Hello,

We assemble and inspect large circuit boards. We need a three-axis positioning gantry that carries our heads over a fixture plate, and would take 20 a year.

A head weighs up to 20 kg with its part. It needs at least 1,600 mm of travel along the plate, 350 mm across it and 100 mm up and down, at up to 3 m/s in both level directions and 0.5 m/s vertically. Along the level axes we want 20 µm accuracy and 2 µm repeatability.

The plate must measure at least 1,300 × 850 mm. Our fixtures need M6 threads at 60 mm pitch, and 106 × 28 mm openings at 240 mm pitch for their cables. They stand up to 200 mm high, and everything except the head itself must clear them. The head must also reach 500 mm past one end of the plate, over a conveyor where nothing may stand on the floor. Operators load from one long side, which must stay open. They push trolleys against that edge of the plate with up to 1 kN.

In every position the machine must stay within 2.5 × 1.1 m and 1.1 m high, and it may weigh 450 kg. It stands in a clean, dry hall behind our guards, on a 230 V, 2.5 kW supply, with its drives in a separate cabinet. If the power fails, the head must not drop and no axis may run metal against metal. The moving cables will wear, so we must be able to change them without taking the axes apart.

A small metalworking shop will build it. Its mills and routers can't take a piece 1.4 m long, but longer work can be surface-ground.

Regards

**Design reasoning**

## What has to be moved, and where it hurts

I estimate 2.5 kg for the vertical slide, 10 kg for the carriage behind it, and 28 kg for the arm with its carriage. With the 20 kg head, Z moves 22.5 kg, Y 32.5 kg and X 60.5 kg.

Three cases govern:
- the full head at the arm's tip, past the end of the plate
- a power failure at speed
- the head hanging with the power off

## Reaching past the plate with one side open

| Choice | Option | At the brief's limits | Result |
|---|---|---|---|
| Layout | Bridge on two beams | The second beam stands along the loading side | Out |
| | One beam, cantilever arm | Loading side open | Chosen |
| Beam's free end | Column under it | Stands in the conveyor | Out |
| | Overhang | Floor free | Chosen |
| X drive | Ball screw, 20 mm, 20 mm lead | 3 m/s is 9,000 rpm; a 2 m screw whirls near 1,200 | Out |
| | Toothed belt | 0.01 % stretch over 1 m is 0.1 mm | Out |
| | Linear motor | No speed limit from length | Chosen |
| Z drive | Linear motor like Y's | 200 N continuous, but the load hangs with 221 N | Out |
| | Ball screw with brake | Holds with power off | Chosen |
| Plate, 50 mm | Steel | 0.95 × 1.44 × 0.05 m × 7,850 = 537 kg | Out |
| | Aluminium | About 175 kg with its openings | Chosen |

The beam is 2,115 mm long on two columns 1,200 mm apart, and overhangs the plate by 715 mm with its end plate. X travel is 2,115 − 290 (carriage) − 2 × 18 (buffers) = 1,789 mm. Y has 415 mm between stops and Z 120 mm. Soft limits 7.5 mm inside the buffers leave 1,774 and 400 mm.

## A beam that no mill can take

The beam is an extruded box, 220 × 140 mm, with a 20 mm front wall, a 10 mm rear wall and 12 mm top and bottom. A solid bar would add about 100 kg and break the mass limit. The rail seats are extruded with grinding stock. An undercut 0.75 mm deep at the foot of the datum shoulder lets the wheel run out. Holes are drilled in a jig.

Two size 15 rails lie 125 mm apart. Wedge strips press the lower one against its shoulder; it is the only datum. The upper rail has side room and is tightened as the carriage is run along.

With the head outboard, the overturning moment is 32.5 × 9.81 × 0.58 m + 28 × 9.81 × 0.3 m = 267 N·m. Over 0.125 m and two blocks that is 1.1 kN each, before the magnets' pull, on blocks rated 14.2 kN. Run-up adds (32.5 × 0.58 + 28 × 0.3) × 9.9 / (2 × 0.236) = 572 N.

The arm repeats the scheme with rails 120 mm apart. It tapers from 75 to 28 mm. A round pin and a diamond pin set it on the X carriage, and four M10 screws hold it from behind.

## Force and speed

| Axis | Available | With the full head |
|---|---|---|
| X | 320 N, 600 N peak | 600 / 60.5 = 9.9 m/s²; 3 m/s after 0.45 m |
| Y | 200 N, 400 N peak | 400 / 32.5 = 12.3 m/s² |
| Z | 2π × 0.32 N·m × 0.9 / 5 mm = 362 N | 221 N to hold; 6,000 rpm × 5 mm = 0.5 m/s |

Heating goes with force squared, so X may pull its peak for (320/600)² = 28 % of the time and Y for 25 %. The Z brake holds 0.6 N·m against 221 N × 5 mm / 2π = 0.18 N·m.

## Stopping without power

At 3 m/s, X carries ½ × 60.5 × 3² = 272 J. I estimate 30 J for a pair of polyurethane buffers, so they can't stop it alone. Normally closed relays short the X and Y coil units, which then brake with about their continuous force. The drives limit speed toward each end to what this can absorb: X must begin slowing (272 − 30) / 320 = 0.76 m before the buffers.

On Y the same rule and the short stroke cap the speed. Accelerating at 400 N and keeping within 30 J + 200 N × remaining travel gives 75 J, or 2.1 m/s with the full head.

## The vertical unit

A 100 W servo drives a 10 × 5 mm screw through a bellows coupling. Two angular contact bearings fix the screw's top, and its foot floats. One slot in the Z body lines up both supports. Rubber rings end the stroke, with 5 mm to spare before metal meets.

## Pieces at 20 machines a year

| Pieces | Material | Process, and what it asks |
|---|---|---|
| Two base halves | aluminium 6061-T6 | Milled; a 160 mm lap keeps each under 1 m |
| Beam | 6063-T6 | Extruded, ground, jig-drilled; constant section |
| Wedge strips, cable trays | 6063-T6 | Extruded, sawn; local cuts only |
| Columns, end plates, carriages, arm, stop lugs, masts | 6061-T6 | Milled; rounded inner corners |
| Z body and slide, bearing housing, motor adapter, nut and foot blocks | 6061-T6 | Milled, bored |
| Tray bars, readhead holders, connector bracket | 5052-H32 | Laser-cut; only the bracket is bent |
| Edge bosses, bearing cover, spacer | stainless 303 | Turned |
| Stop rings | NBR | Cut from sheet |

The arm's back is pocketed first and its rail face cut in a second clamping, once the piece has settled.

Bought: rails and blocks, magnet plates, coil units, optical scales and readheads, ball screw, bearings, coupling, servo, buffers, cable carriers and connectors. In a clean hall the blocks' own wipers are enough, without bellows.

## Cables that can be changed

Two oval carriers, 80 × 40 mm with a 100 mm bend radius, hold seven cables on X and five on Y. The radius is 12.5 times the 8 mm power cable. Coil units and readheads have short leads to sockets that ride along with them, so all six power and feedback cables unplug. Their plugs pass through the carriers' end flanges. Behind the beam they end at a connector bracket, where the separate drive cabinet plugs in.

## Assembly and service

1. Join the base halves; add columns and beam.
2. Lay the X rails and the first eight of eleven magnet plates.
3. Bolt the dressed arm to the X carriage and run it on over the bare stretch, so that the blocks carry before the coil meets a magnet. Lay the last plates and fit the end plates.
4. Run on the Y carriage the same way, then fit its stop lugs and outer plate.
5. Screw on the finished Z unit through access holes in its slide.
6. Fit readheads, trays, masts, carriers and cables.

The arm comes off only together with its carriage, because its screws face the beam.

## Check against the brief

| Target | Verdict |
|---|---|
| Travel 1,600 × 350 × 100 mm | Met: 1,774 × 400 × 120 |
| 20 kg head | Met on motor force; the guides still need a sum with the magnets' pull and, for Z's small blocks, the head's centre of mass |
| 3 m/s on X | Met in mid-travel: 0.45 m to run up + 0.76 m to slow = 1.21 m of 1.774 m |
| 3 m/s on Y | Missed: 2.1 m/s with the full head; 3 m/s needs a head under about 4 kg |
| 0.5 m/s on Z | Met in short strokes: lifting takes 221 N × 0.5 m/s / 0.9 = 123 W, above the servo's continuous 100 W |
| 20 µm, 2 µm | To be tested, once the corrections below are in place |
| Plate 1,300 × 850 mm, threads, openings | Met: 1,440 × 950. The openings have threads of their own beside them, and the one that takes a grid thread's place sits on the grid; 11 mm off, a fixture's screw would miss it. Open: the lobed window near the conveyor takes four grid threads; it must go unless the buyer wants it |
| Clear 200 mm fixtures | Met: 243 mm under the lowered slide |
| 500 mm past the plate | Met: 610 mm |
| Open side, 1 kN trolleys | Met: steel bosses stand 13 mm proud, and 1 kN on just one of the plate's four M10 anchor screws is 1,000 / 58 = 17 N/mm²; a narrow trolley that misses both meets the 50 mm plate, and the arm ends 7 mm behind its edge |
| 2.5 × 1.1 × 1.1 m | Met: about 2.22 × 0.97 × 0.95; the arm's cable tray passes the beam's end by 60 mm |
| 450 kg | Met: 375 kg, estimated |
| 230 V, 2.5 kW | Met with a cap: with a light head X and Y together would reach 600 N × 3 m/s + 400 N × 3 m/s = 3.0 kW for an instant, before the motors' losses and Z's share. The controller therefore holds the three drives to 2.3 kW together, losses included; with 24 V × 5 A = 0.12 kW for brake, relays and logic that makes 2.42 kW. This slows the last part of the run-up, above all in diagonal moves; to be tested |
| Power failure | Brake met; buffers and shorted coils to be tested, as are Z's rings with ½ × 22.5 × 0.5² = 2.8 J plus the rotor's energy |
| Cable change | Met: six cables unplug, the two earth leads unscrew, and the 18 mm plugs pass the carriers' 28 mm bore |

To reach 3 m/s and stop again within 0.4 m, the full head needs 32.5 × 3² / 0.4 = 731 N on Y, nearly twice the motor's peak, and so a larger motor, a heavier carriage and stronger buffers. Question to the buyer: is 2.1 m/s across the plate enough for the heaviest heads? The model that follows doesn't have this larger drive; its release waits for the answer.

The long arm is the weak spot. The X scale sits on the beam, so 8 µm of rail error over the 236 mm block spacing moves the outboard tool by 20 µm; the controller must therefore correct X and Y from an error map, to be measured at the tool on each machine. Each 1 °C also lengthens the beam under the scale by 23 µm/m × 1.77 m = 41 µm; the temperature sensors to correct this aren't in the model yet. At the overhanging end, 207 N·m from the loaded Y carriage twists the beam by about 0.08 mrad, which lowers the tool by some 0.05 mm. The arm's own bending adds to that, and so does its twist, as the head hangs in front of it.

design.py (build123d, millimetres) builds the pieces and their assembly, and ends with product, the parts list, where each made piece names the folder of its shop programs. Its other words: bodies: what moves as one, the first standing still; joins: how the copies of a body hold; joints: a tree, each at 0 in the pose drawn; stops: copies that meet at the end of a range; couples: gears, screws, belts and cables; cables: drawn only; order: each copy with the way it comes from, and how far; show: about six seconds of the product at work; slings: cloth or cord fast to two bodies; in_place: wound, tied or threaded where it sits; carries: the load of its use; yearly: how many are made in a year; spec: the ratings, loads, sizes and flows of such a product; drives: what moves each axis; tools: tool points with their payload; unit: two parts of one bought reducer or screw. Part 1 of 3:

FILE: design.py
"""Three-axis cantilever gantry: linear motors on X (the beam, along y) and Y (the arm, along x), a ball screw on Z."""
import math
from functools import cache

from build123d import *


# ---- Screws and holes
PITCH = {3: 0.5, 4: 0.7, 5: 0.8, 6: 1, 8: 1.25, 10: 1.5}
TAP_DRILL = {3: 2.5, 4: 3.3, 5: 4.2, 6: 5, 8: 6.8, 10: 8.5}
CLEARANCE = {3: 3.4, 4: 4.5, 5: 5.5, 6: 6.6, 8: 9, 10: 11}
COUNTERBORE = {3: 6.5, 4: 8, 5: 10, 6: 11, 8: 15, 10: 18}
HEAD = {3: (5.5, 2.5), 4: (7, 3), 5: (8.5, 4), 6: (10, 5), 8: (13, 6), 10: (16, 8)}  # ISO 4762: head diameter, key
DOWEL_PRESS, DOWEL_SLIP, DOWEL_PLAY, REAMING = -0.02, 0.02, 0.5, 0.15  # the holes of ISO 2338 m6 pins

# ---- Base
BASE_W, BASE_L, BASE_T, BASE_CORNER, BASE_EDGE = 950, 1440, 50, 3, 1.5
LAP_Y, LAP_W, LAP_ROWS, LAP_SEAM, LAP_GAP = 875, 160, 110, 0.05, 0.3  # two lapped halves, each within the router's table
GRID, GRID_X, GRID_Y, GRID_DEPTH = 60, 25, 30, 14  # M6 fixture grid
SLOT_L, SLOT_W, SLOT_X, SLOT_Y, SLOT_PITCH = 106, 28, 125, 42, 240
STATION_HOLES = [(-32, -30, 6), (-10, -30, 8), (13, -30, 6), (-40, -72, 6), (-10, -62, 8), (10, -62, 6)]  # from each slot: x, y, thread
WINDOW_X, WINDOW_Y, WINDOW_W, WINDOW_H, WINDOW_FOOT = 410, 133, 92, 85, (124, 34)  # the lobed opening
WINDOW_HOLES, WINDOW_HOLE_Y = (-26, -14, 14, 26), 106
ANCHOR_X, ANCHOR_Y, ANCHOR_SINK = 115, 345, 12  # four M10 screws hold the base down on the user's frame
BOSS_D, BOSS_H, BOSS_EDGE, BOSS_Y, BOSS_SINK = 38, 13, 5, 167, 8.5

# ---- Columns
COLUMN_X, COLUMN_W, COLUMN_L, COLUMN_H = 150, 110, 240, 350
FLANGE_W, FLANGE_T, FLARE = 140, 15, 15
COLUMN_BOLT_X, COLUMN_BOLT_PITCH, BOLT_NOTCH, COLUMN_DOWEL_Y = 62, 80, 17, 60
LIP_W, LIP_H = 2.5, 5  # the beam is pushed against this lip
COLUMN_YS = (COLUMN_L / 2, BASE_L - COLUMN_L / 2)

# ---- Both linear motor axes have one frame: x along the travel, y up, z out of the face that carries the magnets
RAIL_15 = dict(width=15, height=13, waist=11, pitch=60, end=36, screw=4, head=7.5, sink=5.3,
               block_w=34, block_h=24, block_l=64.4, steel_l=48, under=3, holes=(26, 26), thread=5)
# The lower rail and its blocks are the only datum. The upper rail and its blocks have room on both sides, and are tightened as the carriage is run along.
RAIL_SINK, RAIL_GROOVE, BLOCK_ROOM, RAIL_LEAD_IN = 2, 17, 1, 1
WHEEL_RELIEF = 0.75  # depth of the undercut at the foot of the beam's ground shoulder
BLOCK_SEAT = RAIL_15["block_h"] - RAIL_SINK
WEDGE_L, WEDGE_W, WEDGE_T, WEDGE_ANGLE, WEDGE_HOLE, WEDGE_SINK, WEDGE_ROOM = 299.5, 11, 6, 30, 4.2, 3.2, 0.5
WEDGE_PITCH, WEDGE_FLOOR = 5 * RAIL_15["pitch"], WEDGE_T + 1
TRACK_W, TRACK_T, IRON_T, TRACK_SKEW, TRACK_PITCH, TRACK_ROWS = 80, 10, 5.5, 3, 48, 70
PLATE_L, LONG_PLATE_L, PLATE_GAP = 4 * TRACK_PITCH, 5 * TRACK_PITCH, 0.2
POLE_PITCH, MAGNET = 12, (10, 56, 4)
AIR_GAP, COIL_T, COIL_ROWS = 1, 29, 40
COIL_SEAT = TRACK_T + AIR_GAP + COIL_T
TOOTH_PITCH, TOOTH_W, CORE_W, YOKE_T, WINDING_W, POTTING = 16, 7, 56, 13, 72, 0.5
SCALE_W, SCALE_T = 8, 0.4
READHEAD, READHEAD_HOLES, RIDE_HEIGHT = (36, 16.5, 17.2), 18, 0.8
READHEAD_Z, READHEAD_WAY = SCALE_T + RIDE_HEIGHT + READHEAD[2] / 2, 7
READHEAD_ROOF = READHEAD_Z + READHEAD[2] / 2 + 0.5
HOLDER, HOLDER_HOLES, HOLDER_CORNER = (60, 15, 5), 52, 2
CARRIAGE_BACK, CARRIAGE_BEVEL, HUMP_ROOT, CABLE_WAY = 2, 15, 12, (10, 26)
CARRIAGE_RIB_END = TRACK_T + 2  # the ribs between coil unit and blocks end short of the magnet plates, which lie anywhere in the play of their screws
BLOCK_SCREW_SEAT, COIL_SCREW_SEAT = BLOCK_SEAT + 16, COIL_SEAT + 6
BUFFER_D, BUFFER_STUD = 20, 7  # a pair takes 30 J in little more than half its height, with about 5 kN on each lug

# ---- X axis
BEAM_L, BEAM_H, BEAM_D, END_T = 2115, 220, 140, 20
BEAM_FRONT, BEAM_REAR, BEAM_WALL, BEAM_WEB, BEAM_CELL = 20, 10, 12, 14, 88  # walls and webs of the extrusion
BEAM_FOOT, BEAM_RELIEF = 25, 1  # it stands on two strips of its underside
BEAM_Y, BEAM_Z, BEAM_FACE = BASE_L - END_T - BEAM_L / 2, BASE_T + COLUMN_H + BEAM_H / 2, COLUMN_X + BEAM_D / 2
X_RAIL_L, X_RAILS, X_PLATES, X_TRACK_SHIFT, X_SCALE_Y, X_WEDGES = 2112, 125, 11, 5, 92, 7
END_D, END_SCREWS, END_SCREW_Y, END_FACET, END_EDGE, END_SINK = 132, (145, 75), -65, 15, 3, 6.5
LUG_W, LUG_REACH, LUG_ROOT, END_FRONT = 22, 44, 6, (-4, -0.5)  # the plate's front edge outside and between the lugs
X_AT = 608  # where the X carriage stands along the beam
X_CARRIAGE = dict(length=290, height=196, front=52, rails=X_RAILS, blocks=236, hump=(-93, -58, 145, 145, 110), facet=(54, 50, 78),
                  buffer_z=32, buffer_h=18, teeth=15, coil_x=-14, scale_y=X_SCALE_Y, head_x=62, mast_holes=[(101, 11), (88, 17)], mast_x=145)
X_COIL_SOCKET = (128, 15)  # on the carriage's face, behind the arm

# ---- Y axis
Y_STROKE, Y_AT = 415, 695  # between the stops, and where the Y carriage stands along the arm
Y_RAIL, Y_RAIL_L, Y_RAILS, Y_RAIL_X, Y_WEDGE_X = {**RAIL_15, "end": 40}, 636, 120, 321, 319
Y_TRACK_X, Y_SCALE_Y, Y_SCALE = 5, 89, (70, 590)
Y_CARRIAGE = dict(length=196, height=172, front=61, rails=Y_RAILS, blocks=128, hump=(-83, -83, 58, 83, 103), facet=(45, 45, 73),
                  buffer_z=37, buffer_h=15, teeth=9, coil_x=0, scale_y=Y_SCALE_Y, head_x=28, mast_holes=[(94.5, 10), (94.5, 24)], mast_x=-83)
Y_COIL_SOCKET = (-24, 18)  # x and z, over the cable way in the carriage's top
STOP_L, STOP_W, STOP_TOP, STOP_R, STOP_EDGE, STOP_SCREW_X, STOP_SINK = 24, 20, 51, 4, 1.5, 10, 12
STOP_SEAT, STOP_WALL, STOP_PLAY = WEDGE_FLOOR, 6, 0.1  # each lug stands in a closed pocket, against its outer wall
STOP_X = Y_STROKE + Y_CARRIAGE["length"] + 2 * Y_CARRIAGE["buffer_h"]
ARM_L = STOP_X + STOP_L + STOP_WALL
ARM_Y, ARM_Z, ARM_TOP, ARM_BOTTOM, ARM_ROOT_D, ARM_TIP_D = 615, 497, 99, -76, 75, 28
ARM_X, ARM_TIP_CUT, ARM_RIDGE, ARM_EDGE = BEAM_FACE + X_CARRIAGE["front"], (55, 28), 35, 5
ARM_FACETS, ARM_FACET_D = (18, 12), 21  # at the tip's upper and lower back corner
ARM_POCKETS, ARM_POCKET_Y, ARM_WALL = [(38, 178), (190, 330), (342, 482)], (-46, 50), 21
ARM_BOLTS, ARM_DOWELS, ARM_BOLT_SINK = [(75, -17), (69, -47), (-50, -17), (-50, -57)], [(73, -32), (-50, -37)], 11  # in the root face

# ---- Z axis. Body and slide: x across, y up from the arm's middle, z toward the tool. The drive's pieces: z up along the screw.
RAIL_12 = dict(width=12, height=8, waist=10, pitch=25, end=12.5, screw=3, head=6, sink=4.5,
               block_w=27, block_h=13, block_l=34.7, steel_l=21.7, under=3, holes=(15, 20), thread=3.5)
Z_W, Z_TOP, Z_BODY_BOTTOM, Z_SLIDE_BOTTOM, Z_BODY_T, Z_SLIDE_T, Z_GAP = 164, 276, -70, -84, 25, 18, 1
Z_STROKE, Z_RAILS, Z_RAIL_L, Z_BLOCK_YS, Z_BLOCK_ROOM = 120, 124, 350, (-48, 30), 0.4
Z_RAIL_SINK, Z_RAIL_GROOVE = 1.5, 13  # each rail lies against the right-hand shoulder of its seat
Z_MOUNT, Z_MOUNT_SEAT, Z_DOWEL_X, SET_SCREW_PITCH = (57, 60), 14, 40, 12
SLIDE_BACK = Z_BODY_T + Z_GAP
SLIDE_FRONT, Z_RAIL_SEAT = SLIDE_BACK + Z_SLIDE_T, SLIDE_BACK + Z_RAIL_SINK
Z_BLOCK_SEAT = Z_RAIL_SEAT - RAIL_12["block_h"]
POCKET_DEPTH, POCKET_X, POCKET_R, RIBS, RIB_Y, RIB_PITCH, RIB_T = 7, (-52, 58), 3.5, 5, -47, 60, 4.5
GROOVE_RIGHT, GROOVE_LEFT, STRIP_TOP, STRIP_BOSS, TOP_BOSS = (65, 78, 249), (-78, -62), 163, (-50, 157, 10), (-48, 253, 4.5)
COLLAR_BOSS_X, COLLAR_BOSS_R, NOTCH_R, HOUSING_R = 15, 4, 8, 6
TOOL_HOLE_X, TOOL_HOLE_YS, ACCESS_D = -69, (9, 79, 140), 9.5
TOOL_PITCH, TOOL_DOWELS, TOOL_Z = 30, 60, (SLIDE_BACK + SLIDE_FRONT - POCKET_DEPTH) / 2  # four M5 and two 4 H7 in the slide's lower end take the head
SCREW_Z, CHANNEL_W, CHANNEL_TOP, CHANNEL_FLOOR, RELIEF_W, RELIEF_END, RELIEF_FLOOR = 21, 70, 236, 7.5, 46, 45, 33.5
SLOT_PLAY, SLOT_CORNER, GREASE_WAY = 0.04, 4.5, 8  # the slot that lines up both of the screw's supports, and the hole for the grease gun
FRAME, FRAME_EDGE, HOUSING_Z, HOUSING_H, ADAPTER_H, MOTOR_L = 40, 1.5, 256, 40, 46, 115
MOTOR_PILOT, MOTOR_PCD, MOTOR_SHAFT, MOTOR_FLANGE, MOTOR_CAP = 30, 46, (8, 25), 6, 43  # 40 mm servo flange
SERVO_PARTS = {"front bearing": (19, 8.05, 6, 1), "stator": (35, 18.6, 50, 10), "rear bearing": (19, 8.05, 6, 64),
               "brake": (34, 8.4, 20, 74), "encoder": (32, 8.4, 14, 97)}  # outside, bore, length, height above the flange
MOTOR_PLUG, ENCODER_PLUG, PLUG_THREAD_L = (15, 52), (12, 45), 7  # thread and length; neither fits the other's socket
PLUG_XS, PLUG_Y, SOCKET_DROP = (7, -17), 34, 32
TAIL_H, TAIL_FRONT, SPIGOT_H, SPIGOT_BORE = 28, 11, 4, 18
COVER_D, COVER_T, COVER_PCD, COVER_ROOM, PILOT_PLAY = 36, 3, 29, 7, 0.03
SCREW_D, SCREW_LEAD, JOURNAL_L, JOURNAL_THREAD, DRIVE_END, FOOT_END = 10, 5, 24, 10, (6, 13), (6, 8)
NUT_D, NUT_L, NUT_FLANGE, NUT_HOLES = 22, 20, (38, 24, 7), 30
FIXED_BEARING, FLOATING_BEARING = (8, 12.5, 22, 7), (6, 8.9, 15, 5)  # 708 and 696: bore, inner ring, outside, width
SPACER, LOCK_NUT, COUPLING, STOP_RING = (12, 8.2, 2), (16, 7), (20, 28), (20, 11, 6)
BEARING_PLAY, JOURNAL_PRESS, COVER_GAP = 0.02, 0.005, 0.5  # G7 seats, a k5 foot journal, and the gap under the cover's flange
NUT_BLOCK, NUT_BLOCK_HOLES, WING_T, WING_ROOT, FOOT_H, DRIVE_SCREW_X = (68, 19), (57, 10), 10.5, 5.5, 16, 14
RING_SQUEEZE = 5  # at either end of the stroke no metal meets until the stop ring has given so much
FOOT_RELIEF = RING_SQUEEZE + 4 - STOP_RING[2]  # under the heads of the nut's M4 screws
HOUSING_TOP, NOTCH_W, NOTCH_Y = HOUSING_Z + HOUSING_H, FRAME + 3, HOUSING_Z - RING_SQUEEZE
MOTOR_Z, COVER_TOP = HOUSING_TOP + ADAPTER_H, HOUSING_TOP + COVER_GAP + COVER_T
SHOULDER_Z = HOUSING_TOP - SPIGOT_H - 2 * FIXED_BEARING[3]
NUT_TOP = HOUSING_Z - TAIL_H - STOP_RING[2]
NUT_SEAT = NUT_TOP - NUT_L
FOOT_TOP = NUT_SEAT - NUT_FLANGE[2] - Z_STROKE - STOP_RING[2]
THREAD_END, CHANNEL_END = FOOT_TOP - 6, FOOT_TOP - FOOT_H
COUPLING_Z = SHOULDER_Z + JOURNAL_L + 2
DRIVE_BACK = SCREW_Z - CHANNEL_FLOOR  # from the screw's axis back to the channel's floor

# ---- Cable carriers, trays and masts
TRAY_W, TRAY_FLOOR_W, TRAY_FLOOR, TRAY_H, TRAY_FOOT, TRAY_FACET = 132, 76, 9, 25, 3, 9
X_TRAY_L, X_TRAY_PITCH, TRAY_SCREW_Y, TRAY_SCREW_SEAT = BEAM_L / 3, 302, 49, 8
Y_TRAY_L, Y_TRAY_X, BAR_XS, BAR_W, BAR_T, BAR_CORNER, BAR_HOLES = 400, 500, (410, 600), 40, 8, 4, (641, 656)
BAR_NOTCH, BAR_NOTCH_R, BAR_NOTCH_WALL = 13, 6.5, 16  # bars and screw heads are let into the arm's underside
TUBE, TUBE_RIB, TUBE_RIB_H, TUBE_SIDE_RIB_H, TUBE_WALL = (80, 40), 8, 3.5, 0.1, 2.5
TUBE_ROOT = (TUBE[0] - 2 * TUBE_SIDE_RIB_H, TUBE[1] - 2 * TUBE_RIB_H)
END_FLANGE, END_SOCKET, END_EAR, END_HOLES, FLANGE_SINK = (98, 44, 60), 25, 14, (85, 32), 5
LOWER_RUN = TRAY_FLOOR + END_FLANGE[1] / 2
X_FIXED_END, X_UPPER_RUN = 1335, 851
X_LOOP = [(200, 649.3), (118, 659), (50, 701), (13, 785), (40, 864), (110, 914), (210, 931), (330, 913), (450, 885), (570, 860)]
Y_CARRIER_Y, Y_FIXED_END, Y_LOOP_X, Y_LOOP_R, SIDE_EXIT = 785, 315, 726, 100, 20
Y_TRAY_Z = ARM_Z + ARM_BOTTOM + BAR_NOTCH
Y_LOWER_RUN = Y_TRAY_Z + LOWER_RUN
Y_UPPER_RUN = Y_LOWER_RUN + 2 * Y_LOOP_R
MAST_T, MAST_SLOT, MAST_SINK, X_MAST_LEGS, X_MAST_FOOT, X_MAST_KNEE = 12, 17, 5.5, (72, 126), 81, 51
X_MAST_Y, Y_MAST_X = X_AT + X_CARRIAGE["mast_x"], Y_AT + Y_CARRIAGE["mast_x"]
X_LEG_W, Y_BAR_H = (X_MAST_LEGS[1] - X_MAST_LEGS[0] - MAST_SLOT) / 2, (END_FLANGE[1] - MAST_SLOT) / 2
X_MAST_BEVELS, Y_MAST_KNEE, Y_MAST_SLOT = (20, 27), 128, (30, 105)
X_TIE_ZS, Y_TIE_Y, TIE, BUNDLE_DEPTH = (645, 752), 690, (4.8, 1.3), 30
EARTH_ZS, BEAM_EARTH_YS, BEAM_EARTH_Z, BASE_EARTH, TERMINAL_Y = (778, 760), (1262, 1286), 540, (68, 1312), 1230
EARTH_LUG, TERMINAL_LUG = (8.5, 4.3, 0.8, 4.8, 18), (12, 6.5, 1.2, 7, 26)  # ring, hole, thickness, barrel, reach
STAR_WASHER, LARGE_STAR_WASHER = (8, 4.3, 0.5), (11, 6.4, 0.7)
COIL_SOCKET, COIL_SOCKET_HOLES, COIL_SOCKET_H, COIL_SOCKET_BACK = (30, 18, 3), 23, 10, (9, 6)  # flange, and the insert behind it
HEAD_SOCKET, HEAD_SOCKET_HOLES, HEAD_SOCKET_AXIS = (30, 15, 18), 16, 11
X_HEAD_SOCKET_Z, Y_HEAD_SOCKET = 655, (45, 165)  # behind the X mast's rear leg, and on the Z body's back
PANEL_T, PANEL_BEND, PANEL_CORNER, PANEL_L, PANEL_REACH, PANEL_LEG, PANEL_Y, PANEL_Z = 4, 5, 5, 120, 90, 55, 1358, 470
POWER_SOCKET, SIGNAL_SOCKET, SOCKET_PLAY, SOCKET_PITCH, SOCKET_ROWS = (25, 31), (17, 22), 0.4, 36, (36, 70)  # M23 and M17: thread, flange

# ---- Frames
X_AXIS = Plane((BEAM_FACE, BEAM_Y, BEAM_Z), x_dir=(0, 1, 0), z_dir=(1, 0, 0)).location
Y_AXIS = Plane((ARM_X, ARM_Y, ARM_Z), x_dir=(1, 0, 0), z_dir=(0, -1, 0)).location
X_SLIDE, Y_SLIDE = X_AXIS * Pos(X_AT - BEAM_Y, 0, 0), Y_AXIS * Pos(Y_AT - ARM_X, 0, 0)
Z_UNIT = Y_SLIDE * Pos(0, 0, Y_CARRIAGE["front"])
Z_DRIVE = Z_UNIT * Pos(0, 0, SCREW_Z) * Rot(-90, 0, 0)
X_MAST = Plane((COLUMN_X, X_MAST_Y + MAST_T, BEAM_Z), x_dir=(1, 0, 0), z_dir=(0, -1, 0)).location
Y_MAST = Plane((Y_MAST_X - MAST_T, ARM_Y, ARM_Z), x_dir=(0, 1, 0), z_dir=(1, 0, 0)).location
PANEL = Plane((BEAM_FACE - BEAM_D, PANEL_Y, PANEL_Z), x_dir=(-1, 0, 0), z_dir=(0, 0, 1)).location
COLUMNS = [Pos(COLUMN_X, y, BASE_T) for y in COLUMN_YS]
END_PLATES = [X_AXIS * Rot(0, 0, turn) * Plane((BEAM_L / 2, 0, 0), x_dir=(0, 1, 0), z_dir=(1, 0, 0)).location for turn in (180, 0)]
X_TRAYS = [Pos(COLUMN_X, BEAM_Y + k * X_TRAY_L, BEAM_Z + BEAM_H / 2) * Rot(0, 0, 90) for k in (-1, 0, 1)]
Y_TRAY = Pos(Y_TRAY_X, Y_CARRIER_Y, Y_TRAY_Z)
BARS = [Pos(x, 0, Y_TRAY_Z - BAR_T) for x in BAR_XS]

UP, DOWN = (Align.CENTER, Align.CENTER, Align.MIN), (Align.CENTER, Align.CENTER, Align.MAX)
PX, MX, PY, MY, PZ, MZ = (1, 0, 0), (-1, 0, 0), (0, 1, 0), (0, -1, 0), (0, 0, 1), (0, 0, -1)
BOTH = (-1, 1)


# ---- Hole patterns. A place is a hole's mouth, or a screw's seat, with its z pointing out of the work.
def facing(way, points):
    return [Plane(point, z_dir=way).location for point in points]


def row(count, pitch, middle=0):
    return [middle + pitch * (k - (count - 1) / 2) for k in range(count)]


def raised(places, by):
    return [place * Pos(0, 0, by) for place in places]


def flipped(places):
    return [place * Rot(180, 0, 0) for place in places]


def placed(frames, places):
    return [frame * place for frame in frames for place in places]


def seen_from(frame, places):
    return [frame.inverse() * place for place in places]


def drilled(places, d, depth):
    with Locations(*places):
        Cylinder(d / 2, depth, align=DOWN, mode=Mode.SUBTRACT)


def tapped(places, size, depth):
    """A blind thread, drilled three pitches deeper."""
    drilled(places, size, depth)
    drilled(places, TAP_DRILL[size], depth + 3 * PITCH[size])


def counterbored(seats, size, grip, sink):
    drilled(seats, CLEARANCE[size], grip)
    drilled(raised(seats, sink), COUNTERBORE[size], sink)


def reamed(places, d, depth):
    drilled(places, d, depth)
    drilled(places, round(d, 1) - REAMING, depth + 1)


def dowel_seats(pair, d, depth):
    """The first locates. The second has play, as the lap's seam or the beam's face turns the piece square."""
    reamed(pair[:1], d + DOWEL_SLIP, depth)
    reamed(pair[1:], d + DOWEL_PLAY, depth)


def prism(plane, corners, amount, both=False, mode=Mode.ADD, radius=0):
    """A polygon on a plane, extruded along the plane's normal."""
    with BuildSketch(plane) as outline:
        Polygon(*corners, align=None)
        if radius:
            fillet(outline.vertices(), radius)
    extrude(outline.sketch, amount, dir=plane.z_dir, both=both, mode=mode)


def box(xs, ys, zs, mode=Mode.ADD, radius=0):
    prism(Plane.XY.offset(zs[0]), [(xs[0], ys[0]), (xs[1], ys[0]), (xs[1], ys[1]), (xs[0], ys[1])], zs[1] - zs[0], mode=mode, radius=radius)


def span(width, middle=0):
    return middle - width / 2, middle + width / 2


def mirrored(half):
    """A symmetric outline from its half at positive x."""
    return half + [(-x, y) for x, y in reversed(half)]


def facet(a, b, c, inside):
    """Cuts a corner off along the plane through three points; what stays is on the side of the fourth."""
    a, b, c, inside = map(Vector, (a, b, c, inside))
    normal = (b - a).cross(c - a)
    split(bisect_by=Plane(a, z_dir=normal * math.copysign(1, normal.dot(a - inside))), keep=Keep.BOTTOM)


def corners_near(sketch, points):
    return [sketch.vertices().sort_by_distance((*point, 0))[0] for point in points]


def rail_holes(rail, length):
    return [rail["end"] + k * rail["pitch"] - length / 2 for k in range(int((length - rail["end"] - rail["head"]) // rail["pitch"]) + 1)]


def rail_seats(rail, length):
    return facing(PZ, [(x, 0, rail["height"] - rail["sink"]) for x in rail_holes(rail, length)])


def block_holes(rail):
    return facing(PZ, [(x, y, rail["block_h"]) for x in span(rail["holes"][0]) for y in span(rail["holes"][1])])


def plate_holes(length):
    return facing(PZ, [(x, y, 0) for x in row(length // TRACK_PITCH, TRACK_PITCH) for y in span(TRACK_ROWS)])


def coil_holes(carriage):
    return facing(PZ, [(x, y, COIL_SEAT) for x in row(carriage["teeth"] // 3, TRACK_PITCH, carriage["coil_x"]) for y in span(COIL_ROWS)])


def blocks_of(carriage):
    return [Pos(x, y, -RAIL_SINK) for x in span(carriage["blocks"]) for y in span(carriage["rails"])]


def block_seats(carriage):
    return raised(placed(blocks_of(carriage), block_holes(RAIL_15)), BLOCK_SCREW_SEAT - BLOCK_SEAT)


def coil_seats(carriage):
    return raised(coil_holes(carriage), COIL_SCREW_SEAT - COIL_SEAT)


def buffers_of(carriage):
    return [Plane((end * carriage["length"] / 2, y, carriage["buffer_z"]), z_dir=(end, 0, 0)).location for end in BOTH for y in span(carriage["rails"])]


def readhead_of(carriage):
    return Pos(carriage["head_x"], carriage["scale_y"], READHEAD_Z)


def holder_of(carriage):
    return readhead_of(carriage) * Plane((0, READHEAD[1] / 2, 0), x_dir=PX, z_dir=PY).location


def mast_holes(carriage):
    return facing((math.copysign(1, carriage["mast_x"]), 0, 0), [(carriage["mast_x"], y, z) for y, z in carriage["mast_holes"]])


LAP_SEATS = facing(MZ, [(x, y, 10) for y in span(LAP_ROWS, LAP_Y) for x in row(8, 2 * GRID, BASE_W / 2)])
LAP_DOWELS = facing(PZ, [(x, LAP_Y, BASE_T / 2) for x in span(12 * GRID, BASE_W / 2)])
ANCHOR_SEATS = facing(PZ, [(x, y, BASE_T - ANCHOR_SINK) for x in (ANCHOR_X, BASE_W - ANCHOR_X) for y in (ANCHOR_Y, BASE_L - ANCHOR_Y)])
BOSSES = facing(PX, [(BASE_W, y, BASE_T / 2) for y in (BOSS_Y, BASE_L - BOSS_Y)])
COLUMN_BOLTS = [(side * COLUMN_BOLT_X, y) for side in BOTH for y in row(3, COLUMN_BOLT_PITCH)]
FOOT_SEATS = facing(PZ, [(x, y, FLANGE_T) for x, y in COLUMN_BOLTS])
HEAD_SEATS = facing(MZ, [(x, y, COLUMN_H - FLANGE_T) for x, y in COLUMN_BOLTS])
FOOT_DOWELS = facing(PZ, [(0, side * COLUMN_DOWEL_Y, 0) for side in BOTH])
HEAD_DOWELS = facing(PZ, [(-COLUMN_BOLT_X + 3, COLUMN_BOLT_PITCH / 2, COLUMN_H)])
END_SEATS = facing(PZ, [(x, y, END_T - END_SINK) for x in span(END_SCREWS[0]) for y in span(END_SCREWS[1], END_SCREW_Y)])

X_RAIL_PLACES = [Pos(0, y, -RAIL_SINK) for y in span(X_RAILS)]
Y_RAIL_PLACES = [Pos(Y_RAIL_X, y, -RAIL_SINK) for y in span(Y_RAILS)]
X_WEDGE_PLACES = [Pos(x, (RAIL_15["width"] - X_RAILS) / 2, 0) for x in row(X_WEDGES, WEDGE_PITCH)]
Y_WEDGE_PLACES = [Pos(x, (RAIL_15["width"] - Y_RAILS) / 2, 0) for x in row(2, WEDGE_PITCH, Y_WEDGE_X)]
WEDGE_SEATS = facing(PZ, [(x, WEDGE_HOLE, -WEDGE_SINK) for x in row(5, RAIL_15["pitch"])])
X_PLATE_PLACES = [Pos(x, 0, 0) for x in row(X_PLATES, PLATE_L, X_TRACK_SHIFT)]
Y_PLATE_PLACES = [Pos(x, 0, 0) for x in row(2, PLATE_L, Y_TRACK_X + PLATE_L)]
Y_LONG_PLATE = Pos(Y_TRACK_X + 2 * PLATE_L + LONG_PLATE_L / 2, 0, 0)
X_TRACK_HOLES = placed(X_PLATE_PLACES, plate_holes(PLATE_L))
Y_TRACK_HOLES = placed(Y_PLATE_PLACES, plate_holes(PLATE_L)) + placed([Y_LONG_PLATE], plate_holes(LONG_PLATE_L))
READHEAD_SEATS, HOLDER_SEATS = (facing(PZ, [(x, 0, HOLDER[2]) for x in span(apart)]) for apart in (READHEAD_HOLES, HOLDER_HOLES))
STOPS = [Pos(STOP_X + STOP_SCREW_X, y, -STOP_SEAT) for y in span(Y_RAILS)]
STOP_GRIP = STOP_SEAT + STOP_TOP - STOP_SINK
ARM_BOLT_HOLES, ARM_DOWEL_HOLES = ([Plane((0, y, z), x_dir=PY, z_dir=MX).location for y, z in holes] for holes in (ARM_BOLTS, ARM_DOWELS))
ARM_BOLT_GRIP = X_CARRIAGE["front"] - BLOCK_SEAT - ARM_BOLT_SINK

Z_RAIL_PLACES = [Pos(x, (Z_TOP + Z_SLIDE_BOTTOM) / 2, Z_RAIL_SEAT) * Rot(0, 0, 90) * Rot(180, 0, 0) for x in span(Z_RAILS)]
Z_BLOCK_PLACES = [Pos(x, y, Z_RAIL_SEAT) * Rot(0, 0, 90) * Rot(180, 0, 0) for x in span(Z_RAILS) for y in Z_BLOCK_YS]
Z_BLOCK_SEATS = raised(placed(Z_BLOCK_PLACES, block_holes(RAIL_12)), 9)
Z_MOUNT_SEATS = facing(PZ, [(x, y, Z_MOUNT_SEAT) for x in span(Z_MOUNT[0]) for y in span(Z_MOUNT[1])])
Z_DOWELS = [Pos(x, 0, 0) for x in span(2 * Z_DOWEL_X)]
CARRIAGE_DOWELS, DIAMOND_PINS = zip(flipped(placed([Y_AXIS], ARM_DOWEL_HOLES)), placed([Z_UNIT], Z_DOWELS))
SET_SCREWS = facing(PX, [((Z_RAILS + RAIL_12["block_w"]) / 2 + 6, y, Z_BLOCK_SEAT + 5) for at in Z_BLOCK_YS for y in span(SET_SCREW_PITCH, at)])
TAIL_HOLES = facing(PY, [(x, DRIVE_BACK, z) for x in span(2 * DRIVE_SCREW_X) for z in span(14, HOUSING_Z - TAIL_H / 2)])
FOOT_HOLES = facing(PY, [(x, DRIVE_BACK, (CHANNEL_END + FOOT_TOP - FOOT_RELIEF) / 2) for x in span(2 * DRIVE_SCREW_X)])
NUT_SEATS = facing(MZ, [(x, 0, NUT_SEAT - NUT_FLANGE[2]) for x in span(NUT_HOLES)])
NUT_BLOCK_SEATS = facing(PY, [(x, SCREW_Z - SLIDE_BACK + WING_T, z) for x in span(NUT_BLOCK_HOLES[0]) for z in span(NUT_BLOCK_HOLES[1], NUT_SEAT + NUT_BLOCK[1] / 2)])
MOTOR_SEATS = [Pos(MOTOR_PCD / 2 * math.cos(math.radians(a)), MOTOR_PCD / 2 * math.sin(math.radians(a)), MOTOR_Z + MOTOR_FLANGE) for a in range(45, 360, 90)]
COVER_SEATS = [Rot(0, 0, a) * Pos(COVER_PCD / 2, 0, COVER_TOP) for a in range(0, 360, 90)]
GREASE_PORT = facing(PY, [(0, NUT_FLANGE[1] / 2, NUT_SEAT - NUT_FLANGE[2] / 2)])
PLUGS = facing(MZ, [(x, PLUG_Y, MOTOR_Z + MOTOR_L - SOCKET_DROP) for x in PLUG_XS])  # power, encoder

X_TRAY_SEATS = facing(PZ, [(x, y, TRAY_SCREW_SEAT) for x in row(3, X_TRAY_PITCH) for y in span(2 * TRAY_SCREW_Y)])
Y_TRAY_SEATS = facing(PZ, [(x - Y_TRAY_X, y, TRAY_SCREW_SEAT) for x in BAR_XS for y in span(2 * TRAY_SCREW_Y)])
BAR_SEATS = facing(MZ, [(0, y, 0) for y in BAR_HOLES])
X_FLANGES = [Plane(at, x_dir=(-1, 0, 0), z_dir=MY).location * Rot(0, 0, 180) for at in ((COLUMN_X, X_FIXED_END, BEAM_Z + BEAM_H / 2 + LOWER_RUN), (COLUMN_X, X_MAST_Y, X_UPPER_RUN))]
Y_FLANGES = [Plane(at, x_dir=PY, z_dir=PX).location for at in ((Y_FIXED_END, Y_CARRIER_Y, Y_LOWER_RUN), (Y_MAST_X, Y_CARRIER_Y, Y_UPPER_RUN))]
FAR_TRAY_FLANGE, ARM_TRAY_FLANGE = X_TRAYS[2].inverse() * X_FLANGES[0], Y_TRAY.inverse() * Y_FLANGES[0]
FLANGE_TOP_SEATS = facing(PY, [(x, END_FLANGE[1] / 2 - FLANGE_SINK, END_EAR / 2) for x in span(END_HOLES[0])])
FLANGE_END_SEATS = facing(PZ, [(x, y, END_EAR) for x in span(END_HOLES[0]) for y in span(END_HOLES[1])])
PANEL_SEATS = facing(PX, [(PANEL_T, y, PANEL_LEG - 15) for y in span(SOCKET_PITCH)])
POWER_SOCKETS, SIGNAL_SOCKETS = ([Pos(x, y, PANEL_T) for y in row(3, SOCKET_PITCH)] for x in SOCKET_ROWS)
BEAM_STUDS = [Plane((BEAM_FACE - BEAM_D, y, BEAM_EARTH_Z), x_dir=way, z_dir=MX).location for y, way in zip(BEAM_EARTH_YS, (MZ, PZ))]
X_REAR_LEG = (COLUMN_X + X_MAST_LEGS[0] + X_LEG_W / 2, X_MAST_Y + MAST_T)
X_MAST_STUDS = [Plane((*X_REAR_LEG, z), x_dir=way, z_dir=PY).location for z, way in zip(EARTH_ZS, (PZ, MZ))]
Y_MAST_STUDS = [Plane((Y_MAST_X, ARM_Y - 8, Y_UPPER_RUN - 24), x_dir=PY, z_dir=PX).location]
BASE_STUDS = [Plane((*BASE_EARTH, BASE_T), x_dir=MY, z_dir=PZ).location]
EARTH_LUGS = raised(BEAM_STUDS + X_MAST_STUDS + Y_MAST_STUDS + BASE_STUDS, STAR_WASHER[2])
EARTH_TERMINAL = Plane((BEAM_FACE - BEAM_D, TERMINAL_Y, BEAM_EARTH_Z), x_dir=MZ, z_dir=MX).location
LARGE_WASHERS = raised([EARTH_TERMINAL, *placed([PANEL], PANEL_SEATS)], LARGE_STAR_WASHER[2])

# The short leads of coil units and readheads end in sockets on the carriages, so that the cables in the carriers can be changed
COIL_SOCKETS = [X_SLIDE * Pos(*X_COIL_SOCKET, X_CARRIAGE["front"]) * Rot(0, 0, 90),
                Y_SLIDE * Plane((Y_COIL_SOCKET[0], Y_CARRIAGE["hump"][-1], Y_COIL_SOCKET[1]), x_dir=PX, z_dir=PY).location]
HEAD_SOCKETS = [Plane((*X_REAR_LEG, X_HEAD_SOCKET_Z), x_dir=PZ, z_dir=PY).location, Z_UNIT * Plane((*Y_HEAD_SOCKET, 0), x_dir=PY, z_dir=MZ).location]
COIL_SOCKET_THREADS, HEAD_SOCKET_THREADS = ([Pos(x, 0, 0) for x in span(apart)] for apart in (COIL_SOCKET_HOLES, HEAD_SOCKET_HOLES))
COIL_SOCKET_NOSE, HEAD_SOCKET_NOSE = Pos(0, 0, COIL_SOCKET_H), Plane((HEAD_SOCKET[0] / 2, 0, HEAD_SOCKET_AXIS), x_dir=PY, z_dir=PX).location
MOTOR_PLUGS = [*placed(COIL_SOCKETS, [COIL_SOCKET_NOSE]), Z_DRIVE * PLUGS[0]]  # X, Y, Z
ENCODER_PLUGS = [*placed(HEAD_SOCKETS, [HEAD_SOCKET_NOSE]), Z_DRIVE * PLUGS[1]]


# ---- Base and columns
def base_slots():
    return [(SLOT_X + i * SLOT_PITCH, SLOT_Y + j * SLOT_PITCH) for i in range(4) for j in range(7) if i or 0 < j < 5]


def base_threads():
    """The fixture threads as (x, y, size), less those that would fall under a column or into an opening."""
    def free(x, y):
        under_column = abs(x - COLUMN_X) < FLANGE_W / 2 + 3 and any(abs(y - at) < COLUMN_L / 2 + 3 for at in COLUMN_YS)
        in_slot = any(abs(x - u) < SLOT_L / 2 + 5 and abs(y - v) < SLOT_W / 2 + 8 for u, v in base_slots())
        in_window = abs(x - WINDOW_X) < WINDOW_FOOT[0] / 2 and -WINDOW_FOOT[1] / 2 < y - WINDOW_Y < WINDOW_H
        return 8 < y < BASE_L - 8 and not (under_column or in_slot or in_window)

    stations = [(u + x, v + y, size) for u, v in base_slots() for x, y, size in STATION_HOLES]
    grid = [(x, y, 6) for x in range(GRID_X, BASE_W, GRID) for y in range(GRID_Y, BASE_L, GRID)]
    grid = [hole for hole in grid if all(math.dist(hole[:2], other[:2]) > 12 for other in stations)]
    return [hole for hole in grid + stations if free(*hole[:2])] + [(WINDOW_X + x, WINDOW_HOLE_Y, 6) for x in WINDOW_HOLES]


def base_half(near):
    """The near half ends in the lower tongue of the lap, the far half begins with the upper one."""
    lap, level = span(LAP_W, LAP_Y), BASE_T / 2
    def on_it(places):
        return [place for place in places if (place.position.Y < lap[0]) == near]

    with BuildPart() as base:
        with BuildSketch() as outline:
            Rectangle(BASE_W, BASE_L, align=Align.MIN)
            chamfer(outline.vertices(), BASE_CORNER)
            with Locations(*[(x, y) for x, y in base_slots() if y < BASE_L and (y < LAP_Y) == near]):
                SlotOverall(SLOT_L, SLOT_W, mode=Mode.SUBTRACT)
            if near:
                with Locations((WINDOW_X, WINDOW_Y)):
                    SlotOverall(*WINDOW_FOOT, mode=Mode.SUBTRACT)
                with Locations((WINDOW_X, WINDOW_Y + WINDOW_H - WINDOW_W / 2)):
                    Circle(WINDOW_W / 2, mode=Mode.SUBTRACT)
                    Rectangle(WINDOW_W, WINDOW_H - WINDOW_W / 2, align=(Align.CENTER, Align.MAX), mode=Mode.SUBTRACT)
                fillet(corners_near(outline, [(x, WINDOW_Y + WINDOW_FOOT[1] / 2) for x in span(WINDOW_W, WINDOW_X)]), 8)
        extrude(amount=BASE_T)
        chamfer(base.edges().group_by(Axis.Z)[-1], BASE_EDGE)
        if near:
            joint = [(lap[0], BASE_T), (lap[0], level), (lap[1] - LAP_GAP, level), (lap[1] - LAP_GAP, 0), (BASE_L, 0), (BASE_L, BASE_T)]
        else:
            joint = [(lap[0] + LAP_SEAM, BASE_T), (lap[0] + LAP_SEAM, level), (lap[1], level), (lap[1], 0), (0, 0), (0, BASE_T)]
        prism(Plane.YZ, joint, BASE_W, mode=Mode.SUBTRACT)
        for size in (6, 8):
            tapped(on_it(facing(PZ, [(x, y, BASE_T) for x, y, d in base_threads() if d == size])), size, GRID_DEPTH)
        counterbored(on_it(ANCHOR_SEATS), 10, BASE_T, ANCHOR_SINK)
        tapped(on_it(raised(placed(COLUMNS, FOOT_SEATS), -FLANGE_T)), 8, 18)
        reamed(on_it(placed(COLUMNS, FOOT_DOWELS)), 8 + DOWEL_PRESS, 12)
        tapped(on_it(BOSSES), 8, 18)
        if near:
            counterbored(LAP_SEATS, 8, level - 10, 10)
            reamed(LAP_DOWELS, 8 + DOWEL_PRESS, 12)
        else:
            tapped(raised(LAP_SEATS, 10 - level), 8, 17.5)
            dowel_seats(flipped(LAP_DOWELS), 8, 9)
            tapped(BASE_STUDS, 4, 8)
    return base.part


def make_near_base():
    return base_half(near=True)


def make_far_base():
    return base_half(near=False)


def make_edge_boss():
    with BuildPart() as boss:
        Cylinder(BOSS_D / 2, BOSS_H, align=UP)
        chamfer(boss.edges().sort_by(Axis.Z)[-1], BOSS_EDGE)
        counterbored([Pos(0, 0, BOSS_H - BOSS_SINK)], 8, BOSS_H, BOSS_SINK)
    return boss.part


def make_column():
    flange, shaft = FLANGE_W / 2, COLUMN_W / 2
    with BuildPart() as column:
        prism(Plane.XZ, mirrored([(flange, 0), (flange, FLANGE_T), (shaft, FLANGE_T + FLARE), (shaft, COLUMN_H - FLANGE_T - FLARE),
                                  (flange, COLUMN_H - FLANGE_T), (flange, COLUMN_H)]), COLUMN_L / 2, both=True)
        box((flange - LIP_W, flange), span(COLUMN_L), (COLUMN_H, COLUMN_H + LIP_H))
        for side in BOTH:  # notches in the flares give the screws flat seats
            with BuildSketch(Plane.YZ.offset(side * shaft)):
                with Locations(*[(y, z) for y in row(3, COLUMN_BOLT_PITCH) for z in (FLANGE_T + FLARE, COLUMN_H - FLANGE_T - FLARE)]):
                    RectangleRounded(BOLT_NOTCH, 2 * FLARE, 3.5)
            extrude(amount=side * FLARE, mode=Mode.SUBTRACT)
        drilled(FOOT_SEATS + HEAD_SEATS, CLEARANCE[8], FLANGE_T)
        dowel_seats(flipped(FOOT_DOWELS), 8, 9)
        reamed(HEAD_DOWELS, 8 + DOWEL_PRESS, 12)
    return column.part


# ---- Beam and arm
def rail_grooves(rails, relief=0):
    """The face's outline from the lower to the upper rail, as (y, z): the datum shoulder, its seat, the wedge's groove, and the upper rail's wider seat."""
    (shoulder, inner), (low, high) = span(RAIL_15["width"], -rails / 2), span(RAIL_GROOVE, rails / 2)
    foot = [(shoulder + y * relief, z * relief - RAIL_SINK) for y, z in ([(0, 1), (-1, 1), (-1, -1), (2, -1), (2, 0)] if relief else [(0, 0)])]
    return [(shoulder, 0), *foot, (inner - WEDGE_ROOM, -RAIL_SINK), (inner - WEDGE_ROOM, -WEDGE_FLOOR),
            (inner + WEDGE_W - WEDGE_FLOOR * math.tan(math.radians(WEDGE_ANGLE)), -WEDGE_FLOOR), (inner + WEDGE_W, 0),
            (low, 0), (low, -RAIL_SINK), (high, -RAIL_SINK), (high, 0)]


def beam_section():
    """The extrusion's outline and its three cells, as (y, z). It is longer than the mills' tables, so its seats are extruded and ground, not milled"""
    top, web, edge = BEAM_H / 2, END_SCREWS[0] / 2, 3
    outline = [(-top, -LIP_W), (LIP_H + 0.5 - top, -LIP_W), (LIP_H + 0.5 - top, 0), *rail_grooves(X_RAILS, WHEEL_RELIEF), (top - edge, 0), (top, -edge),
               (top, edge - BEAM_D), (top - edge, -BEAM_D), (edge - top, -BEAM_D), (-top, edge - BEAM_D), (-top, BEAM_FOOT - BEAM_D),
               (BEAM_RELIEF - top, BEAM_FOOT - BEAM_D), (BEAM_RELIEF - top, -BEAM_FOOT), (-top, -BEAM_FOOT)]
    def cell(ys, zs, corner):
        (a, b), (c, d) = sorted(ys), zs
        return [(a + corner, c), (b - corner, c), (b, c + corner), (b, d - corner), (b - corner, d), (a + corner, d), (a, d - corner), (a, c + corner)]

    small = [cell((side * (web + BEAM_WEB / 2), side * (top - BEAM_WALL)), span(BEAM_CELL, -BEAM_D / 2), 4) for side in BOTH]
    return outline, [cell(span(2 * web - BEAM_WEB), (BEAM_REAR - BEAM_D, -BEAM_FRONT), 12), *small]


def motor_face_holes(rails, seats, wedges, track):
    tapped(raised(placed(rails, seats), RAIL_15["sink"] - RAIL_15["height"]), 4, 10)
    tapped(raised(placed(wedges, WEDGE_SEATS), WEDGE_SINK - WEDGE_FLOOR), 3, 8)
    tapped(track, 5, 12)


def make_beam():
    outline, cells = beam_section()
    with BuildPart() as beam:
        with BuildSketch(Plane.YZ):
            Polygon(*outline, align=None)
            for cell in cells:
                Polygon(*cell, align=None, mode=Mode.SUBTRACT)
        extrude(amount=BEAM_L / 2, dir=PX, both=True)
        motor_face_holes(X_RAIL_PLACES, rail_seats(RAIL_15, X_RAIL_L), X_WEDGE_PLACES, X_TRACK_HOLES)
        tapped(seen_from(X_AXIS, raised(placed(END_PLATES, END_SEATS), END_SINK - END_T)), 6, 19)
        tapped(seen_from(X_AXIS, raised(placed(COLUMNS, HEAD_SEATS), -FLANGE_T)), 8, 18)
        reamed(seen_from(X_AXIS, flipped(placed(COLUMNS, HEAD_DOWELS))), 8 + DOWEL_PLAY, 9)  # the pins guide the beam down, the lips align it
        tapped(seen_from(X_AXIS, raised(placed(X_TRAYS, X_TRAY_SEATS), -TRAY_SCREW_SEAT)), 5, 10)
        drilled(seen_from(X_AXIS, [EARTH_TERMINAL, *raised(placed([PANEL], PANEL_SEATS), -PANEL_T)]), 6, BEAM_REAR)
        drilled(seen_from(X_AXIS, BEAM_STUDS), 4, BEAM_REAR)
    return beam.part


def make_end_plate():
    """x is up, y toward the rails. Its two lugs take the X carriage's buffers."""
    top, lug, (outer, inner) = BEAM_H / 2 - 1, span(LUG_W, X_RAILS / 2), END_FRONT
    with BuildPart() as plate:
        with BuildSketch() as outline:
            Polygon(*mirrored([(top, -END_D), (top, outer), (lug[0], outer), (lug[0], inner)]), align=None)
            with Locations(*[(x, 0) for x in span(X_RAILS)]):
                SlotOverall(2 * LUG_REACH, LUG_W, rotation=90)
            with Locations(*[(side * (lug[0] - LUG_ROOT), inner) for side in BOTH]):
                Circle(LUG_ROOT, mode=Mode.SUBTRACT)
            fillet(corners_near(outline, [(side * lug[1], outer) for side in BOTH]), LUG_ROOT)
        extrude(amount=END_T)
        chamfer(plate.edges().group_by(Axis.Z)[0] + plate.edges().group_by(Axis.Z)[-1], END_EDGE)
        for side in BOTH:  # corner facets, at 45 degrees to the outer face
            for y, way in ((outer, -1), (-END_D, 1)):
                x, foot = side * top, END_T - END_FACET * math.sqrt(0.5)
                facet((x - side * END_FACET, y, END_T), (x, y + way * END_FACET, END_T), (x, y, foot), (0, END_SCREW_Y, 0))
        counterbored(END_SEATS, 6, END_T, END_SINK)
    return plate.part


def wedge_section():
    return [(0, 0), (0, -WEDGE_T), (WEDGE_W - WEDGE_T * math.tan(math.radians(WEDGE_ANGLE)), -WEDGE_T), (WEDGE_W, 0)]


def make_wedge_strip():
    """Its screws draw it down the groove's slope, and so against the side of the lower rail."""
    with BuildPart() as strip:
        prism(Plane.YZ, wedge_section(), WEDGE_L / 2, both=True)
        drilled(WEDGE_SEATS, CLEARANCE[3], WEDGE_T)
        drilled(raised(WEDGE_SEATS, WEDGE_SINK), 6, WEDGE_SINK)
    return strip.part

def make_arm():
    with BuildPart() as arm:
        prism(Plane.YZ, [(ARM_BOTTOM, -ARM_EDGE), (ARM_BOTTOM + ARM_EDGE, 0), *rail_grooves(Y_RAILS), (ARM_TOP, 0), (ARM_TOP, -ARM_RIDGE),
                         (ARM_TOP - ARM_ROOT_D + ARM_RIDGE, -ARM_ROOT_D), (ARM_BOTTOM, -ARM_ROOT_D)], ARM_L)
        prism(Plane.XZ, [(0, -ARM_ROOT_D), (ARM_L, -ARM_TIP_D), (ARM_L, -ARM_ROOT_D)], 2 * ARM_TOP, both=True, mode=Mode.SUBTRACT)
        prism(Plane.XY, [(ARM_L - ARM_TIP_CUT[0], ARM_TOP), (ARM_L, ARM_TOP - ARM_TIP_CUT[1]), (ARM_L, ARM_TOP)], -ARM_ROOT_D, mode=Mode.SUBTRACT)
        run, back = ARM_TIP_CUT[0], -ARM_TIP_D - (ARM_ROOT_D - ARM_TIP_D) * ARM_TIP_CUT[0] / ARM_L
        for edge, corner, inward in ((ARM_TOP, ARM_TOP - ARM_TIP_CUT[1], -ARM_FACETS[0]), (ARM_BOTTOM, ARM_BOTTOM, ARM_FACETS[1])):
            facet((ARM_L, corner, ARM_FACET_D - ARM_TIP_D), (ARM_L, corner + inward, -ARM_TIP_D), (ARM_L - run, edge, back), (0, 0, 0))
        for xs in ARM_POCKETS:
            box(xs, ARM_POCKET_Y, (-ARM_ROOT_D, -ARM_WALL), Mode.SUBTRACT, radius=12)
        for x in BAR_XS:
            box(span(BAR_W + 2 * BAR_NOTCH_R + 1, x - ARM_X), span(2 * BAR_NOTCH, ARM_BOTTOM), (-ARM_ROOT_D, -BAR_NOTCH_WALL), Mode.SUBTRACT, radius=BAR_NOTCH_R)
        for y in span(Y_RAILS):  # pockets of the stop lugs
            box((STOP_X - STOP_PLAY, STOP_X + STOP_L), span(STOP_W + STOP_PLAY, y), (-STOP_SEAT, 0), Mode.SUBTRACT, radius=STOP_R - 0.5)
        motor_face_holes(Y_RAIL_PLACES, rail_seats(Y_RAIL, Y_RAIL_L), Y_WEDGE_PLACES, Y_TRACK_HOLES)
        tapped(STOPS, 8, 16)
        tapped(ARM_BOLT_HOLES, 10, 23.5)
        reamed(ARM_DOWEL_HOLES, 6 + DOWEL_SLIP, 10)
        tapped(seen_from(Y_AXIS, raised(placed(BARS, BAR_SEATS), -BAR_T)), 5, 10)
    return arm.part


def make_stop_lug():
    """Its screw, of class 12.9, stands toward the struck face, so that the long heel takes the tipping."""
    with BuildPart() as lug:
        box((-STOP_SCREW_X, STOP_L - STOP_SCREW_X), span(STOP_W), (0, STOP_SEAT + STOP_TOP), radius=STOP_R)
        chamfer(lug.edges().group_by(Axis.Z)[-1], STOP_EDGE)
        counterbored([Pos(0, 0, STOP_GRIP)], 8, STOP_GRIP, STOP_SINK)
    return lug.part


# ---- Carriages
def carriage_body(size):
    """What both carriages share: faceted outline, seats for blocks and coil, the readhead's pocket."""
    end, top, front, (rise, flat, fall, done, hump) = size["length"] / 2, size["height"] / 2, size["front"], size["hump"]
    run, low, high = size["facet"]
    with BuildPart() as carriage:
        with BuildSketch(Plane.XY.offset(CARRIAGE_BACK)) as outline:
            Rectangle(2 * end, 2 * top)
            Polygon((rise, top), (done, top), (fall, hump), (flat, hump), align=None)
            fillet(corners_near(outline, [(foot, top) for foot, head in ((rise, flat), (done, fall)) if foot != head]), HUMP_ROOT)
        extrude(amount=front - CARRIAGE_BACK)
        for side in BOTH:
            edge = side * (top - CARRIAGE_BEVEL)
            prism(Plane.YZ, [(edge, front), (edge + side * front, 0), (edge + side * front, front)], end, both=True, mode=Mode.SUBTRACT)
            for way in BOTH:  # corner facets
                facet((way * end, side * low, front), (way * (end - run), edge, front), (way * end, side * high, front - CARRIAGE_BEVEL), (0, 0, 0))
        for y in (-(size["rails"] + BLOCK_ROOM) / 2, size["rails"] / 2):  # the lower blocks lie against their channel's inner wall, the upper ones float
            box((-end, end), span(RAIL_15["block_w"] + BLOCK_ROOM, y), (0, BLOCK_SEAT), Mode.SUBTRACT)
        box((-end, end), span(TRACK_W + 1), (0, COIL_SEAT), Mode.SUBTRACT)
        box((-end, end), span(size["rails"]), (0, CARRIAGE_RIB_END), Mode.SUBTRACT)
        under, ledge = span(READHEAD[1], size["scale_y"])
        for length, floor in ((READHEAD[0], under - 0.5), (HOLDER[0], ledge)):  # open at the top
            box(span(length + 8, size["head_x"]), (floor, hump + 10), (0, READHEAD_ROOF), Mode.SUBTRACT, radius=3.5)
        counterbored(block_seats(size), 4, BLOCK_SCREW_SEAT - BLOCK_SEAT, front)
        counterbored(coil_seats(size), 5, COIL_SCREW_SEAT - COIL_SEAT, front)
        tapped(raised(placed([holder_of(size)], HOLDER_SEATS), -HOLDER[2]), 3, 6.5)
        tapped(buffers_of(size), 5, BUFFER_STUD + 1.5)
        tapped(mast_holes(size), 5, 11)
    return carriage.part


def make_x_carriage():
    with BuildPart() as carriage:
        add(carriage_body(X_CARRIAGE))
        counterbored(seen_from(X_SLIDE, raised(placed([Y_AXIS], ARM_BOLT_HOLES), ARM_BOLT_GRIP)), 10, ARM_BOLT_GRIP, ARM_BOLT_SINK)
        reamed(seen_from(X_SLIDE, flipped(placed([Y_AXIS], ARM_DOWEL_HOLES))), 6 + DOWEL_PRESS, 8)
        drilled(seen_from(X_SLIDE, COIL_SOCKETS[:1]), COIL_SOCKET_BACK[0] + 0.5, X_CARRIAGE["front"] - COIL_SEAT)
        tapped(seen_from(X_SLIDE, placed(COIL_SOCKETS[:1], COIL_SOCKET_THREADS)), 3, 6.5)
    return carriage.part


def make_y_carriage():
    with BuildPart() as carriage:
        add(carriage_body(Y_CARRIAGE))
        box(span(CABLE_WAY[0], Y_COIL_SOCKET[0]), (0, Y_CARRIAGE["height"]), (0, CABLE_WAY[1]), Mode.SUBTRACT)
        tapped(seen_from(Y_SLIDE, placed(COIL_SOCKETS[1:], COIL_SOCKET_THREADS)), 3, 6.5)
        tapped(raised(Z_MOUNT_SEATS, Y_CARRIAGE["front"] - Z_MOUNT_SEAT), 5, 13)
        reamed(raised(Z_DOWELS, Y_CARRIAGE["front"]), 6 + DOWEL_PRESS, 8)
    return carriage.part


def make_readhead_holder():
    """The readhead hangs from it and lifts out with it. The play of its screws sets the ride height, against a shim."""
    with BuildPart() as holder:
        with BuildSketch():
            RectangleRounded(*HOLDER[:2], HOLDER_CORNER)
            SlotCenterPoint((0, HOLDER[1] / 2), (0, 0), READHEAD_WAY, mode=Mode.SUBTRACT)
        extrude(amount=HOLDER[2])
        drilled(READHEAD_SEATS + HOLDER_SEATS, CLEARANCE[3], HOLDER[2])
    return holder.part


# ---- Z unit
def in_z_unit(places):
    return seen_from(Z_UNIT, placed([Z_DRIVE], places))


def make_z_body():
    with BuildPart() as body:
        box(span(Z_W), (Z_BODY_BOTTOM, Z_TOP), (0, Z_BODY_T))
        for x in (-Z_RAILS / 2, (Z_RAILS + Z_BLOCK_ROOM) / 2):  # set screws push the right-hand blocks against their channel's inner wall
            box(span(RAIL_12["block_w"] + Z_BLOCK_ROOM, x), (Z_BODY_BOTTOM, Z_TOP), (Z_BLOCK_SEAT, Z_BODY_T), Mode.SUBTRACT)
        box(span(FRAME + SLOT_PLAY), (CHANNEL_END, Z_TOP), (CHANNEL_FLOOR, Z_BODY_T), Mode.SUBTRACT)
        drilled(facing(PZ, [(x, CHANNEL_END, Z_BODY_T) for x in span(FRAME + SLOT_PLAY - 2 * SLOT_CORNER)]), 2 * SLOT_CORNER, Z_BODY_T - CHANNEL_FLOOR)
        box(span(CHANNEL_W), (FOOT_TOP, CHANNEL_TOP), (CHANNEL_FLOOR, Z_BODY_T), Mode.SUBTRACT, radius=8.5)
        box(span(FRAME + 14), (HOUSING_Z, Z_TOP + 20), (0, Z_BODY_T), Mode.SUBTRACT, radius=6.5)
        counterbored(Z_MOUNT_SEATS, 5, Z_MOUNT_SEAT, Z_BODY_T)
        counterbored(Z_BLOCK_SEATS, 3, 9, Z_BLOCK_SEAT)
        counterbored(in_z_unit(raised(TAIL_HOLES + FOOT_HOLES, 3)), 4, 3, CHANNEL_FLOOR)
        drilled(in_z_unit(raised(NUT_BLOCK_SEATS, 20)), 8.5, 20)
        drilled(in_z_unit(raised(GREASE_PORT, SCREW_Z)), GREASE_WAY, SCREW_Z)  # the ball nut is greased from behind, with the slide up
        tapped(seen_from(Z_UNIT, placed(HEAD_SOCKETS[1:], HEAD_SOCKET_THREADS)), 3, 8)
        reamed(flipped(Z_DOWELS), 6 + DOWEL_SLIP, 9)
        drilled(raised(SET_SCREWS, 1), 3, 8)
    return body.part


def slide_pockets():
    """The corners of the six pockets between the ribs of the slide's face."""
    (left, right), rim, wide = POCKET_X, Z_TOP - RIB_T, GROOVE_LEFT[1] + RIB_T
    ribs = [span(RIB_T, RIB_Y + k * RIB_PITCH) for k in range(RIBS)]
    bays = list(zip([Z_SLIDE_BOTTOM - 20] + [high for _, high in ribs], [low for low, _ in ribs]))
    (low, high), top, step = bays.pop(), ribs[-1][1], STRIP_BOSS[1]
    over = GROOVE_RIGHT[2] + RIB_T
    return [*[[(left, a), (right, a), (right, b), (left, b)] for a, b in bays],
            [(left, low), (right, low), (right, high), (wide, high), (wide, step), (left, step)],
            [(wide, top), (right, top), (right, over), (GROOVE_RIGHT[1], over), (GROOVE_RIGHT[1], rim), (wide, rim)]]
